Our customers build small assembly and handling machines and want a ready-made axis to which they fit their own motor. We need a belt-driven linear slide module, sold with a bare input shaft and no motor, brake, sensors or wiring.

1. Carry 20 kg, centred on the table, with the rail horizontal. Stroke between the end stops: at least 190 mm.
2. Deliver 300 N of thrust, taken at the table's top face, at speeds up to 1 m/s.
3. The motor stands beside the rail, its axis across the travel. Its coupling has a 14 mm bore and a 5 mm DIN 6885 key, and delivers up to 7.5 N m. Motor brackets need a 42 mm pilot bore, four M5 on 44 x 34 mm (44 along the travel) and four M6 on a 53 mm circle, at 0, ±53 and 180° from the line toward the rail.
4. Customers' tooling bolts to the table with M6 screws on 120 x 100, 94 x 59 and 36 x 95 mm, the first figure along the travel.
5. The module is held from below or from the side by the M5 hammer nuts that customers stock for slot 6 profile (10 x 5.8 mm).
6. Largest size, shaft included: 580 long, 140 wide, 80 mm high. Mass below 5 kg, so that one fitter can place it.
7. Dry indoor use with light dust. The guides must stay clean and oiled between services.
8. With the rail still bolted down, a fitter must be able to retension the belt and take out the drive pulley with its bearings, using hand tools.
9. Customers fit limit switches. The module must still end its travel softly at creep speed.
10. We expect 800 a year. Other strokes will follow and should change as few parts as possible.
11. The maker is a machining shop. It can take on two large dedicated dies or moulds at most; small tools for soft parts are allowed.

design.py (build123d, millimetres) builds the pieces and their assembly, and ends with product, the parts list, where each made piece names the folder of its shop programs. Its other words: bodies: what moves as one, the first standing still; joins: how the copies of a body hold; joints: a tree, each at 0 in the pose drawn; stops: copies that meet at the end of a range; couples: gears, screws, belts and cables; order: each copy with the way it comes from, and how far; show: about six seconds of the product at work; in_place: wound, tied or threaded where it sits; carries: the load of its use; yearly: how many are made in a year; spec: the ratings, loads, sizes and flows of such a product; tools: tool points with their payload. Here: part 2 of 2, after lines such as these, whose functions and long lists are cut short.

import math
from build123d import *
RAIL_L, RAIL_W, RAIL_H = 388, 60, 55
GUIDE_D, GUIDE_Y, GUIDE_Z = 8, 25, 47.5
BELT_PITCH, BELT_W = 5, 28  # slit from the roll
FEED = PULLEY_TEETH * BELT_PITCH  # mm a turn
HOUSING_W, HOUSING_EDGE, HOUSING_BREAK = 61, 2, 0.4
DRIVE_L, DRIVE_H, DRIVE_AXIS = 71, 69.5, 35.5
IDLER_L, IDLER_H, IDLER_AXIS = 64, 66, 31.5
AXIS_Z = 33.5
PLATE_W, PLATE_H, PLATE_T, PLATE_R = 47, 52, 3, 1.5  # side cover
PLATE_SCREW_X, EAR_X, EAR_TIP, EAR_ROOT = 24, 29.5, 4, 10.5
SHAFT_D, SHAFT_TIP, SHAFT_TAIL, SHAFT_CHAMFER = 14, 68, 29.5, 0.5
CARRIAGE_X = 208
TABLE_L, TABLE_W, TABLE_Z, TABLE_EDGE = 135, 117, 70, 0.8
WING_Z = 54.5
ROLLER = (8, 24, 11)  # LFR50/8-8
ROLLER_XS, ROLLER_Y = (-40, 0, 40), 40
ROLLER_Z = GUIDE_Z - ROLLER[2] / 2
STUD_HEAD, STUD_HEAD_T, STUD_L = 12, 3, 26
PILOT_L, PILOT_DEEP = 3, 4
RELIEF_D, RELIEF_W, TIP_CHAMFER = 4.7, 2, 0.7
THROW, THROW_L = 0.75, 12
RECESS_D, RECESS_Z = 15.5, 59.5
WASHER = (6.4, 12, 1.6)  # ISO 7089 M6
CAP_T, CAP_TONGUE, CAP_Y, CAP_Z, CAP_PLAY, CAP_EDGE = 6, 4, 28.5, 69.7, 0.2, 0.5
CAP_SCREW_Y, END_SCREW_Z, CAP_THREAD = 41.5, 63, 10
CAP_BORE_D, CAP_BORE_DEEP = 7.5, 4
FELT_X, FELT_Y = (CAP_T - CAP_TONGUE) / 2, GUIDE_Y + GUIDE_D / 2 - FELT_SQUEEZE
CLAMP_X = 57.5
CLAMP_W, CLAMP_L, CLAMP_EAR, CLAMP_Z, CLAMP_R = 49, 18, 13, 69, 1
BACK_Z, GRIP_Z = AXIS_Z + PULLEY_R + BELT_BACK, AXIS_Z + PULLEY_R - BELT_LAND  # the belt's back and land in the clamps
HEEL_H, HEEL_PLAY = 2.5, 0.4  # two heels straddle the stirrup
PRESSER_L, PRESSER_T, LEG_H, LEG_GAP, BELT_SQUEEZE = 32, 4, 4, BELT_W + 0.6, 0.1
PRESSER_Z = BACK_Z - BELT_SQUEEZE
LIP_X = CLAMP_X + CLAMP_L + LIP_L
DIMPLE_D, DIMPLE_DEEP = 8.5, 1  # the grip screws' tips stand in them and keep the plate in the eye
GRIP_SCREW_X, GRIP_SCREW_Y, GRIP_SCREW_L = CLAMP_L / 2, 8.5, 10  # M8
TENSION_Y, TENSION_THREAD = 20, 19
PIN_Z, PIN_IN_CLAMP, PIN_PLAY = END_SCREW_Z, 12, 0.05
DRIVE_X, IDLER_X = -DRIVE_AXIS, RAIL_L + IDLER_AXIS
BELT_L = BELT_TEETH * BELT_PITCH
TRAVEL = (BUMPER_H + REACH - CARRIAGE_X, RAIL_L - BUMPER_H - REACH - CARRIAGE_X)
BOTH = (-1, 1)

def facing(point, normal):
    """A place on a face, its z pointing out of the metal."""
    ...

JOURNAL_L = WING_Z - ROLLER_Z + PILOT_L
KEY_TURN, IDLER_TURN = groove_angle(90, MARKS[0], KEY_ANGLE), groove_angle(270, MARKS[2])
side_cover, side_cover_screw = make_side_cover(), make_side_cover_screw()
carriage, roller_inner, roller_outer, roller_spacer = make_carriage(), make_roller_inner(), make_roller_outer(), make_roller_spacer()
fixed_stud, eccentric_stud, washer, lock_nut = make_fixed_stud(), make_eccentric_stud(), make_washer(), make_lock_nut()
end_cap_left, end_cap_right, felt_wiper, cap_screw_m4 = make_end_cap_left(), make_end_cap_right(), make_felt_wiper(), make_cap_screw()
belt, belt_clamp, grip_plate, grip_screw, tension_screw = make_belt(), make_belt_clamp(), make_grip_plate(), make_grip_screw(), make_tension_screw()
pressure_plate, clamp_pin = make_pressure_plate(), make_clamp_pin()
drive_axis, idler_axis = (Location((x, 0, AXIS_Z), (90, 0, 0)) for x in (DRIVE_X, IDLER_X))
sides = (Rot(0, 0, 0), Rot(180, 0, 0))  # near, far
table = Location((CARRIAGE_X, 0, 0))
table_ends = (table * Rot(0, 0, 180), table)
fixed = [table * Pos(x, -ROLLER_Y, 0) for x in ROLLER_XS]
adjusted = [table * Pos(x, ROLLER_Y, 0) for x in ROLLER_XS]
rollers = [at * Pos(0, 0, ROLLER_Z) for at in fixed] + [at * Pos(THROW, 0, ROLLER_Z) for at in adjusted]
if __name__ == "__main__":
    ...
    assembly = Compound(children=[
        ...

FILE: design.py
        *[idler_axis * side * Pos(0, 0, HOUSING_W / 2) * side_cover for side in sides],  # Side cover
        *[idler_axis * side * Pos(i * PLATE_SCREW_X, 0, HOUSING_W / 2 + PLATE_T) * side_cover_screw for side in sides for i in BOTH],  # Side cover screw
        table * carriage,  # Carriage-1
        *[at * roller_inner for at in rollers],  # Roller inner
        *[at * roller_outer for at in rollers],  # Roller outer
        *[at * Pos(0, 0, ROLLER[2]) * roller_spacer for at in rollers],  # Roller spacer
        *[at * Pos(0, 0, ROLLER_Z) * fixed_stud for at in fixed],  # Fixed stud
        *[at * Pos(0, 0, ROLLER_Z) * eccentric_stud for at in adjusted],  # Eccentric stud
        *[at * Pos(0, 0, RECESS_Z) * washer for at in adjusted],  # Washer
        *[at * Pos(0, 0, RECESS_Z + WASHER[2]) * lock_nut for at in adjusted],  # Lock nut
        *[end * Pos(TABLE_L / 2, 0, 0) * end_cap_left for end in table_ends],  # End cap left
        *[end * Pos(TABLE_L / 2, 0, 0) * end_cap_right for end in table_ends],  # End cap right
        *[end * facing((TABLE_L / 2 + FELT_X, side * FELT_Y, GUIDE_Z), (0, side, 0)) * felt_wiper for end in table_ends for side in BOTH],  # Felt wiper
        *[end * facing((TABLE_L / 2 + CAP_T - CAP_BORE_DEEP, side * CAP_SCREW_Y, END_SCREW_Z), (1, 0, 0)) * cap_screw_m4 for end in table_ends for side in BOTH],  # Cap screw
        Location((0, 0, 0)) * belt,  # Belt-1
        *[end * Pos(CLAMP_X, 0, 0) * belt_clamp for end in table_ends],  # Belt clamp
        *[end * facing((CLAMP_X + PIN_IN_CLAMP, 0, PIN_Z), (-1, 0, 0)) * clamp_pin for end in table_ends],  # Clamp pin
        *[end * Pos(CLAMP_X, 0, GRIP_Z) * grip_plate for end in table_ends],  # Grip plate
        *[end * Pos(LIP_X, 0, PRESSER_Z) * pressure_plate for end in table_ends],  # Pressure plate
        *[end * Pos(CLAMP_X + GRIP_SCREW_X, side * GRIP_SCREW_Y, PRESSER_Z + PRESSER_T - DIMPLE_DEEP + GRIP_SCREW_L) * grip_screw for end in table_ends for side in BOTH],  # Grip screw
        *[end * facing((CLAMP_X + CLAMP_EAR, side * TENSION_Y, END_SCREW_Z), (1, 0, 0)) * tension_screw for end in table_ends for side in BOTH],  # Tension screw
    ])


def copies(name, count, first=1):
    return [f"{name}-{k}" for k in range(first, first + count)]


def put(names, way, travel):
    return {"put": [names] if isinstance(names, str) else names, "from": way, "travel": travel}


def group(name, first, *steps):
    return {"group": name, "steps": [{"put": [first]}, *steps]}


ABOVE, BELOW, NEAR, FAR, DRIVE_SIDE, IDLER_SIDE = [0, 0, 1], [0, 0, -1], [0, -1, 0], [0, 1, 0], [-1, 0, 0], [1, 0, 0]
KEY_SIDE = [math.cos(math.radians(KEY_TURN)), 0, math.sin(math.radians(KEY_TURN))]
BLACK = "#1d1d21 anodised aluminium"
MADE = {
    "Profile": ("aluminium 6063-T6", "#b8a58c anodised aluminium"),
    "Guide shaft": ("hardened shaft steel", "chrome"),  # the bar is sold hardened, ground and chromed
    "Drive housing": ("aluminium 6061-T6", BLACK),
    "Idler housing": ("aluminium 6061-T6", BLACK),
    "Drive end cover": ("aluminium 5052-H32", BLACK),
    "Idler end cover": ("aluminium 5052-H32", BLACK),
    "Side cover": ("aluminium 5052-H32", "#262c58 anodised aluminium"),
    "Bumper": ("rubber NBR", "#ff6414 rubber"),
    "Drive pulley": ("aluminium 6061-T6", "#8c2a2c anodised aluminium"),
    "Input shaft": ("steel C45", "bright steel"),
    "Idler pulley": ("aluminium 6061-T6", "aluminium"),
    "Idler flange": ("aluminium 5052-H32", "aluminium"),
    "Idler axle": ("steel C45", "bright steel"),
    "Axle bush": ("free-cutting steel 11SMnPb30", "blackened steel"),
    "Carriage": ("aluminium 6063-T6", BLACK),
    "End cap left": ("aluminium 6061-T6", BLACK),
    "End cap right": ("aluminium 6061-T6", BLACK),
    "Felt wiper": ("felt", "light grey felt"),
    "Fixed stud": ("alloy steel 42CrMo4", "zinc steel"),
    "Eccentric stud": ("alloy steel 42CrMo4", "zinc steel"),
    "Roller spacer": ("free-cutting steel 11SMnPb30", "blackened steel"),
    "Belt clamp": ("aluminium 7075-T6", BLACK),
    "Grip plate": ("aluminium 6061-T6", BLACK),
    "Pressure plate": ("alloy steel 42CrMo4", "blackened steel"),  # as sold, about 30 HRC
}
pieces = {name: {"folder": name.lower().replace(" ", "_"), "material": material, "finish": finish} for name, (material, finish) in MADE.items()}
pieces["Profile"]["set"] = pieces["Idler pulley"]["set"] = True
pieces["Fixed stud"]["threads"] = [{"male": True, "d": 6, "pitch": 1, "from": [0, 0, JOURNAL_L + RELIEF_W], "to": [0, 0, STUD_L]}]
pieces["Carriage"]["threads"] = [{"male": False, "d": 6, "pitch": 1, "from": [x, -ROLLER_Y, WING_Z + PILOT_DEEP], "to": [x, -ROLLER_Y, TABLE_Z]} for x in ROLLER_XS]
BEARING_6905 = {"bought": "ball bearing 6905-2Z, 25 x 42 x 9", "material": "bearing steel 100Cr6", "finish": "bright steel"}
TRACK_ROLLER = {"bought": "grooved track roller bearing LFR50/8-8, 8 x 24 x 11, for an 8 mm shaft, 3.67 kN", "material": "bearing steel 100Cr6", "finish": "bright steel"}
pieces.update({
    "Belt": {"bought": f"timing belt round-tooth 5 mm, {BELT_W} wide, open, {BELT_L} long, polyurethane with steel cords", "material": "TPU", "finish": "#38383a rubber", "grams": 120, "flexible": True},
    "Drive bearing inner": {**BEARING_6905, "grams": 15},
    "Drive bearing outer": {**BEARING_6905, "grams": 27},
    "Idler bearing inner": {"bought": "BEARING 6901"},
    "Idler bearing outer": {"bought": "BEARING 6901"},
    "Roller inner": {**TRACK_ROLLER, "grams": 7},
    "Roller outer": {**TRACK_ROLLER, "grams": 18},
    "Housing screw": {"bought": "ISO4762 M5x16"},
    "Tension screw": {"bought": "ISO4762 M6x30", "finish": "stainless steel"},
    "Cap screw": {"bought": "ISO4762 M4x10", "finish": "stainless steel"},
    "Grip screw": {"bought": "ISO4026 M8x10"},
    "Side cover screw": {"bought": "ISO7380 M5x10", "finish": "stainless steel"},
    "End cover screw": {"bought": "ISO10642 M3x8", "finish": "stainless steel"},
    "Set screw": {"bought": "ISO4026 M5x6"},
    "Lock nut": {"bought": "ISO7040 M6", "finish": "stainless steel"},
    "Washer": {"bought": "ISO7089 M6", "finish": "stainless steel"},
    "Dowel": {"bought": "ISO2338 5x12"},
    "Clamp pin": {"bought": "hardened dowel pin 6 m6 x 30, steel, ISO 8734", "material": "hardened steel, 60 HRC", "finish": "ground steel", "grams": 6.66},
    "Key": {"bought": "parallel key DIN6885 A 5 x 5 x 25, steel C45", "material": "steel C45", "finish": "bright steel", "grams": 4.7},
    "Bore circlip": {"bought": "bore circlip DIN 472 42 x 1.75, groove 44.5 x 1.85", "material": "spring steel", "finish": "blackened spring steel", "grams": 5.4},
    "Shaft circlip": {"bought": "shaft circlip DIN 471 14 x 1, groove 13.4 x 1.1", "material": "spring steel", "finish": "blackened spring steel", "grams": 0.65},
})
PAYLOAD_KG, THRUST = 20, 300
INPUT_TORQUE = 7.5  # N m: 5.7 for the thrust, the rest for the drag of belt, rollers and felts

# Sold without motor, brake, sensors or wiring, so it has no drives, supply rails or cables.
# It stands on its base; in use, slot nuts hold the profile to a machine, whose builder guards the travel.
product = {
    "name": "Belt-driven linear slide module, 60 mm",
    "yearly": 800,
    "pieces": pieces,
    "bodies": {
        "frame": ["Profile-1"],
        "carriage": ["Carriage-1", *copies("Roller inner", 6), *copies("Roller spacer", 6), *copies("Fixed stud", 3), *copies("Eccentric stud", 3), *copies("Washer", 3),
                     *copies("Lock nut", 3), *copies("End cap left", 2), *copies("End cap right", 2), *copies("Felt wiper", 4), *copies("Cap screw", 4),
                     *copies("Belt clamp", 2), *copies("Clamp pin", 2), *copies("Grip plate", 2), *copies("Pressure plate", 2), *copies("Grip screw", 4), *copies("Tension screw", 4)],
        "input": ["Drive pulley-1", "Input shaft-1", "Key-1", *copies("Set screw", 2), "Shaft circlip-1", *copies("Drive bearing inner", 2)],
        "idler": ["Idler pulley-1", *copies("Idler flange", 2), *copies("Idler bearing outer", 2)],
        **{f"roller {k}": [f"Roller outer-{k}"] for k in range(1, 7)},
    },
    "joins": [
        *[["Profile-1", name, "crimp"] for name in copies("Guide shaft", 2)],  # the jaws are rolled shut over them
        *[[name, "Profile-1", "press"] for name in copies("Dowel", 4)],
        *[[f"Clamp pin-{k}", f"Belt clamp-{k}", "press"] for k in (1, 2)],
        *[[name, "Drive housing-1", "snap"] for name in copies("Bumper", 2)],
        *[[name, "Idler housing-1", "snap"] for name in copies("Bumper", 2, 3)],
        *[[name, "Drive pulley-1", "press"] for name in copies("Drive bearing inner", 2)],
        *[[name, "Idler pulley-1", "press"] for name in copies("Idler bearing outer", 2)],
        *[[name, "Drive housing-1", "snap"] for name in copies("Bore circlip", 2)],
        ["Shaft circlip-1", "Input shaft-1", "snap"],
        *[["Idler pulley-1", name, "stake"] for name in copies("Idler flange", 2)],
        *[[name, "Carriage-1", "glue"] for name in copies("Tension screw", 4) + copies("Fixed stud", 3) + copies("Cap screw", 4)],
        *[[name, f"Belt clamp-{k}", "glue"] for k in (1, 2) for name in copies("Grip screw", 2, 2 * k - 1)],
        *[[name, "Drive pulley-1", "glue"] for name in copies("Set screw", 2)],
        *[[name, "Profile-1", "glue"] for name in copies("Housing screw", 8)],
    ],
    "joints": [
        {"name": "travel", "type": "slide", "on": "frame", "moves": "carriage", "at": [CARRIAGE_X, 0, GUIDE_Z], "axis": [1, 0, 0], "range": list(TRAVEL)},
        {"name": "input", "type": "hinge", "on": "frame", "moves": "input", "at": [DRIVE_X, 0, AXIS_Z], "axis": [0, 1, 0], "range": [mm * 360 / FEED for mm in TRAVEL]},
        {"name": "idler", "type": "hinge", "on": "frame", "moves": "idler", "at": [IDLER_X, 0, AXIS_Z], "axis": [0, 1, 0]},
        *[{"name": f"roller {k}", "type": "hinge", "on": "carriage", "moves": f"roller {k}", "at": [CARRIAGE_X + x, y, GUIDE_Z], "axis": [0, 0, 1]}
          for k, (x, y) in enumerate([(x, -ROLLER_Y) for x in ROLLER_XS] + [(x + THROW, ROLLER_Y) for x in ROLLER_XS], 1)],
    ],
    "stops": [
        {"joint": "travel", "at": TRAVEL[0], "between": ["Tension screw-2", "Bumper-1"]},
        {"joint": "travel", "at": TRAVEL[1], "between": ["Tension screw-3", "Bumper-4"]},
    ],
    "couples": [
        {"follows": "travel", "drive": "input", "ratio": FEED / 360, "between": ["Grip plate-1", "Drive pulley-1"], "belt": "Belt-1"},
        {"follows": "idler", "drive": "input", "ratio": 1, "between": ["Idler pulley-1", "Drive pulley-1"], "belt": "Belt-1"},
        *[{"follows": f"roller {k}", "drive": "travel", "between": [f"Roller outer-{k}", f"Guide shaft-{1 if k <= 3 else 2}"], "friction": True} for k in range(1, 7)],
    ],
    "order": [
        {"put": ["Profile-1"]},
        put("Guide shaft-1", NEAR, 15),
        put("Guide shaft-2", FAR, 15),  # laid into the open seats; rolls then close the jaws and set the shafts' gauge within 0.05
        group("carriage", "Carriage-1",
              put(copies("Roller spacer", 6), BELOW, 30),
              *[put([f"Roller inner-{k}", f"Roller outer-{k}"], BELOW, 30) for k in range(1, 7)],
              put(copies("Fixed stud", 3), BELOW, 40),  # 6 N m
              put(copies("Eccentric stud", 3), BELOW, 40),
              put(copies("Washer", 3), ABOVE, 20),
              put(copies("Lock nut", 3), ABOVE, 20)),
        put("@carriage", IDLER_SIDE, 270),  # the eccentrics are turned until the play is gone, and their nuts get 6 N m
        *[step for k, (cap, side, end) in enumerate((("End cap right-1", 1, DRIVE_SIDE), ("End cap left-1", -1, DRIVE_SIDE),
                                                     ("End cap right-2", -1, IDLER_SIDE), ("End cap left-2", 1, IDLER_SIDE)), 1)
          for step in (group(f"cap {k}", cap, put(f"Felt wiper-{k}", [0, -side, 0], 15)),
                       put(f"@cap {k}", [0, side, 0], 40),  # from the side, pressing its felt on the shaft
                       put(f"Cap screw-{k}", end, 20))],
        put(copies("Dowel", 2), DRIVE_SIDE, 20),
        put(copies("Dowel", 2, 3), IDLER_SIDE, 20),
        put("Drive housing-1", DRIVE_SIDE, 30),
        put(copies("Housing screw", 4), DRIVE_SIDE, 90),
        put("Idler housing-1", IDLER_SIDE, 30),
        put(copies("Housing screw", 4, 5), IDLER_SIDE, 90),
        put("Bore circlip-2", FAR, 15),
        group("input", "Input shaft-1",
              put("Key-1", KEY_SIDE, 15),
              put("Drive pulley-1", FAR, 70),
              put("Shaft circlip-1", FAR, 15),
              put(copies("Set screw", 2), KEY_SIDE, 20),
              put(["Drive bearing inner-1", "Drive bearing outer-1"], NEAR, 60),
              put(["Drive bearing inner-2", "Drive bearing outer-2"], FAR, 25)),  # pressed on by their inner rings, with a sleeve under the hub
        put("@input", NEAR, 70),  # slides in by hand up to the far circlip, and comes out whole for service
        put("Bore circlip-1", NEAR, 50),
        group("idler", "Idler pulley-1",
              put("Idler flange-1", NEAR, 10),
              put("Idler flange-2", FAR, 10),  # both are staked before the bearings go in
              put(["Idler bearing inner-1", "Idler bearing outer-1"], NEAR, 15),
              put(["Idler bearing inner-2", "Idler bearing outer-2"], FAR, 15)),
        put("@idler", IDLER_SIDE, 60),
        put("Idler axle-1", NEAR, 70),
        put("Axle bush-1", FAR, 20),
        put(copies("Bumper", 2), IDLER_SIDE, 15),
        put(copies("Bumper", 2, 3), DRIVE_SIDE, 15),
        *[step for k in (1, 2) for step in (
            group(f"clamp {k}", f"Belt clamp-{k}",
                  put(f"Clamp pin-{k}", [3 - 2 * k, 0, 0], 20),
                  {"put": [f"Grip plate-{k}"], "path": [[0, 0, HEEL_H + 0.5], [(3 - 2 * k) * 30, 0, 0]]}),
            {"put": [f"@clamp {k}"], "path": [[(2 * k - 3) * 35, 0, 0], [0, 0, 40]]})],
        {"put": ["Belt-1"], "in_place": "threaded"},
        {"put": ["Pressure plate-1"], "path": [[-35, 0, 0], [0, 0, 30]]},
        {"put": ["Pressure plate-2"], "path": [[35, 0, 0], [0, 0, 30]]},  # pushed in until only its lip stands out past the clamp's nose
        put(copies("Grip screw", 4), ABOVE, 20),  # 4 N m, with the plate's legs down on the ledges
        # Evenly to 350 N, so that the slack run stays taut at the rated thrust; fresh thread locker at each retensioning
        put(copies("Tension screw", 2), DRIVE_SIDE, 40),
        put(copies("Tension screw", 2, 3), IDLER_SIDE, 40),
        put("Side cover-1", NEAR, 15),
        put(copies("Side cover screw", 2), NEAR, 20),
        put("Side cover-2", FAR, 15),
        put(copies("Side cover screw", 2, 3), FAR, 20),
        put("Drive end cover-1", DRIVE_SIDE, 15),
        put(copies("End cover screw", 4), DRIVE_SIDE, 15),
        put("Idler end cover-1", IDLER_SIDE, 15),
        put(copies("End cover screw", 4, 5), IDLER_SIDE, 15),
    ],
    "show": [{"move": {"input": mm * 360 / FEED}, "seconds": seconds} for mm, seconds in ((TRAVEL[1] - 2, 1.2), (TRAVEL[0] + 2, 2), (TRAVEL[1] / 2, 1.6), (0, 1.2))],
    "tools": [{"on": "Carriage-1", "at": [CARRIAGE_X, 0, TABLE_Z], "payload_kg": PAYLOAD_KG}],
    "carries": [{"on": ["Carriage-1"], "newtons": PAYLOAD_KG * 10}],
    "spec": {
        "grams": 4300,
        "size": [DRIVE_L + RAIL_L + IDLER_L, SHAFT_TIP + TABLE_W / 2, TABLE_Z],
        "mates": [["Carriage-1", "M6"], ["Drive housing-1", "M5"]],
        "work": [{"drive": "input", "by": "motor", "out": "travel", "travel": TRAVEL[1] - TRAVEL[0], "newtons": THRUST}],
        "loads": [{"joint": "input", "newton_metres": INPUT_TORQUE}],
    },
}
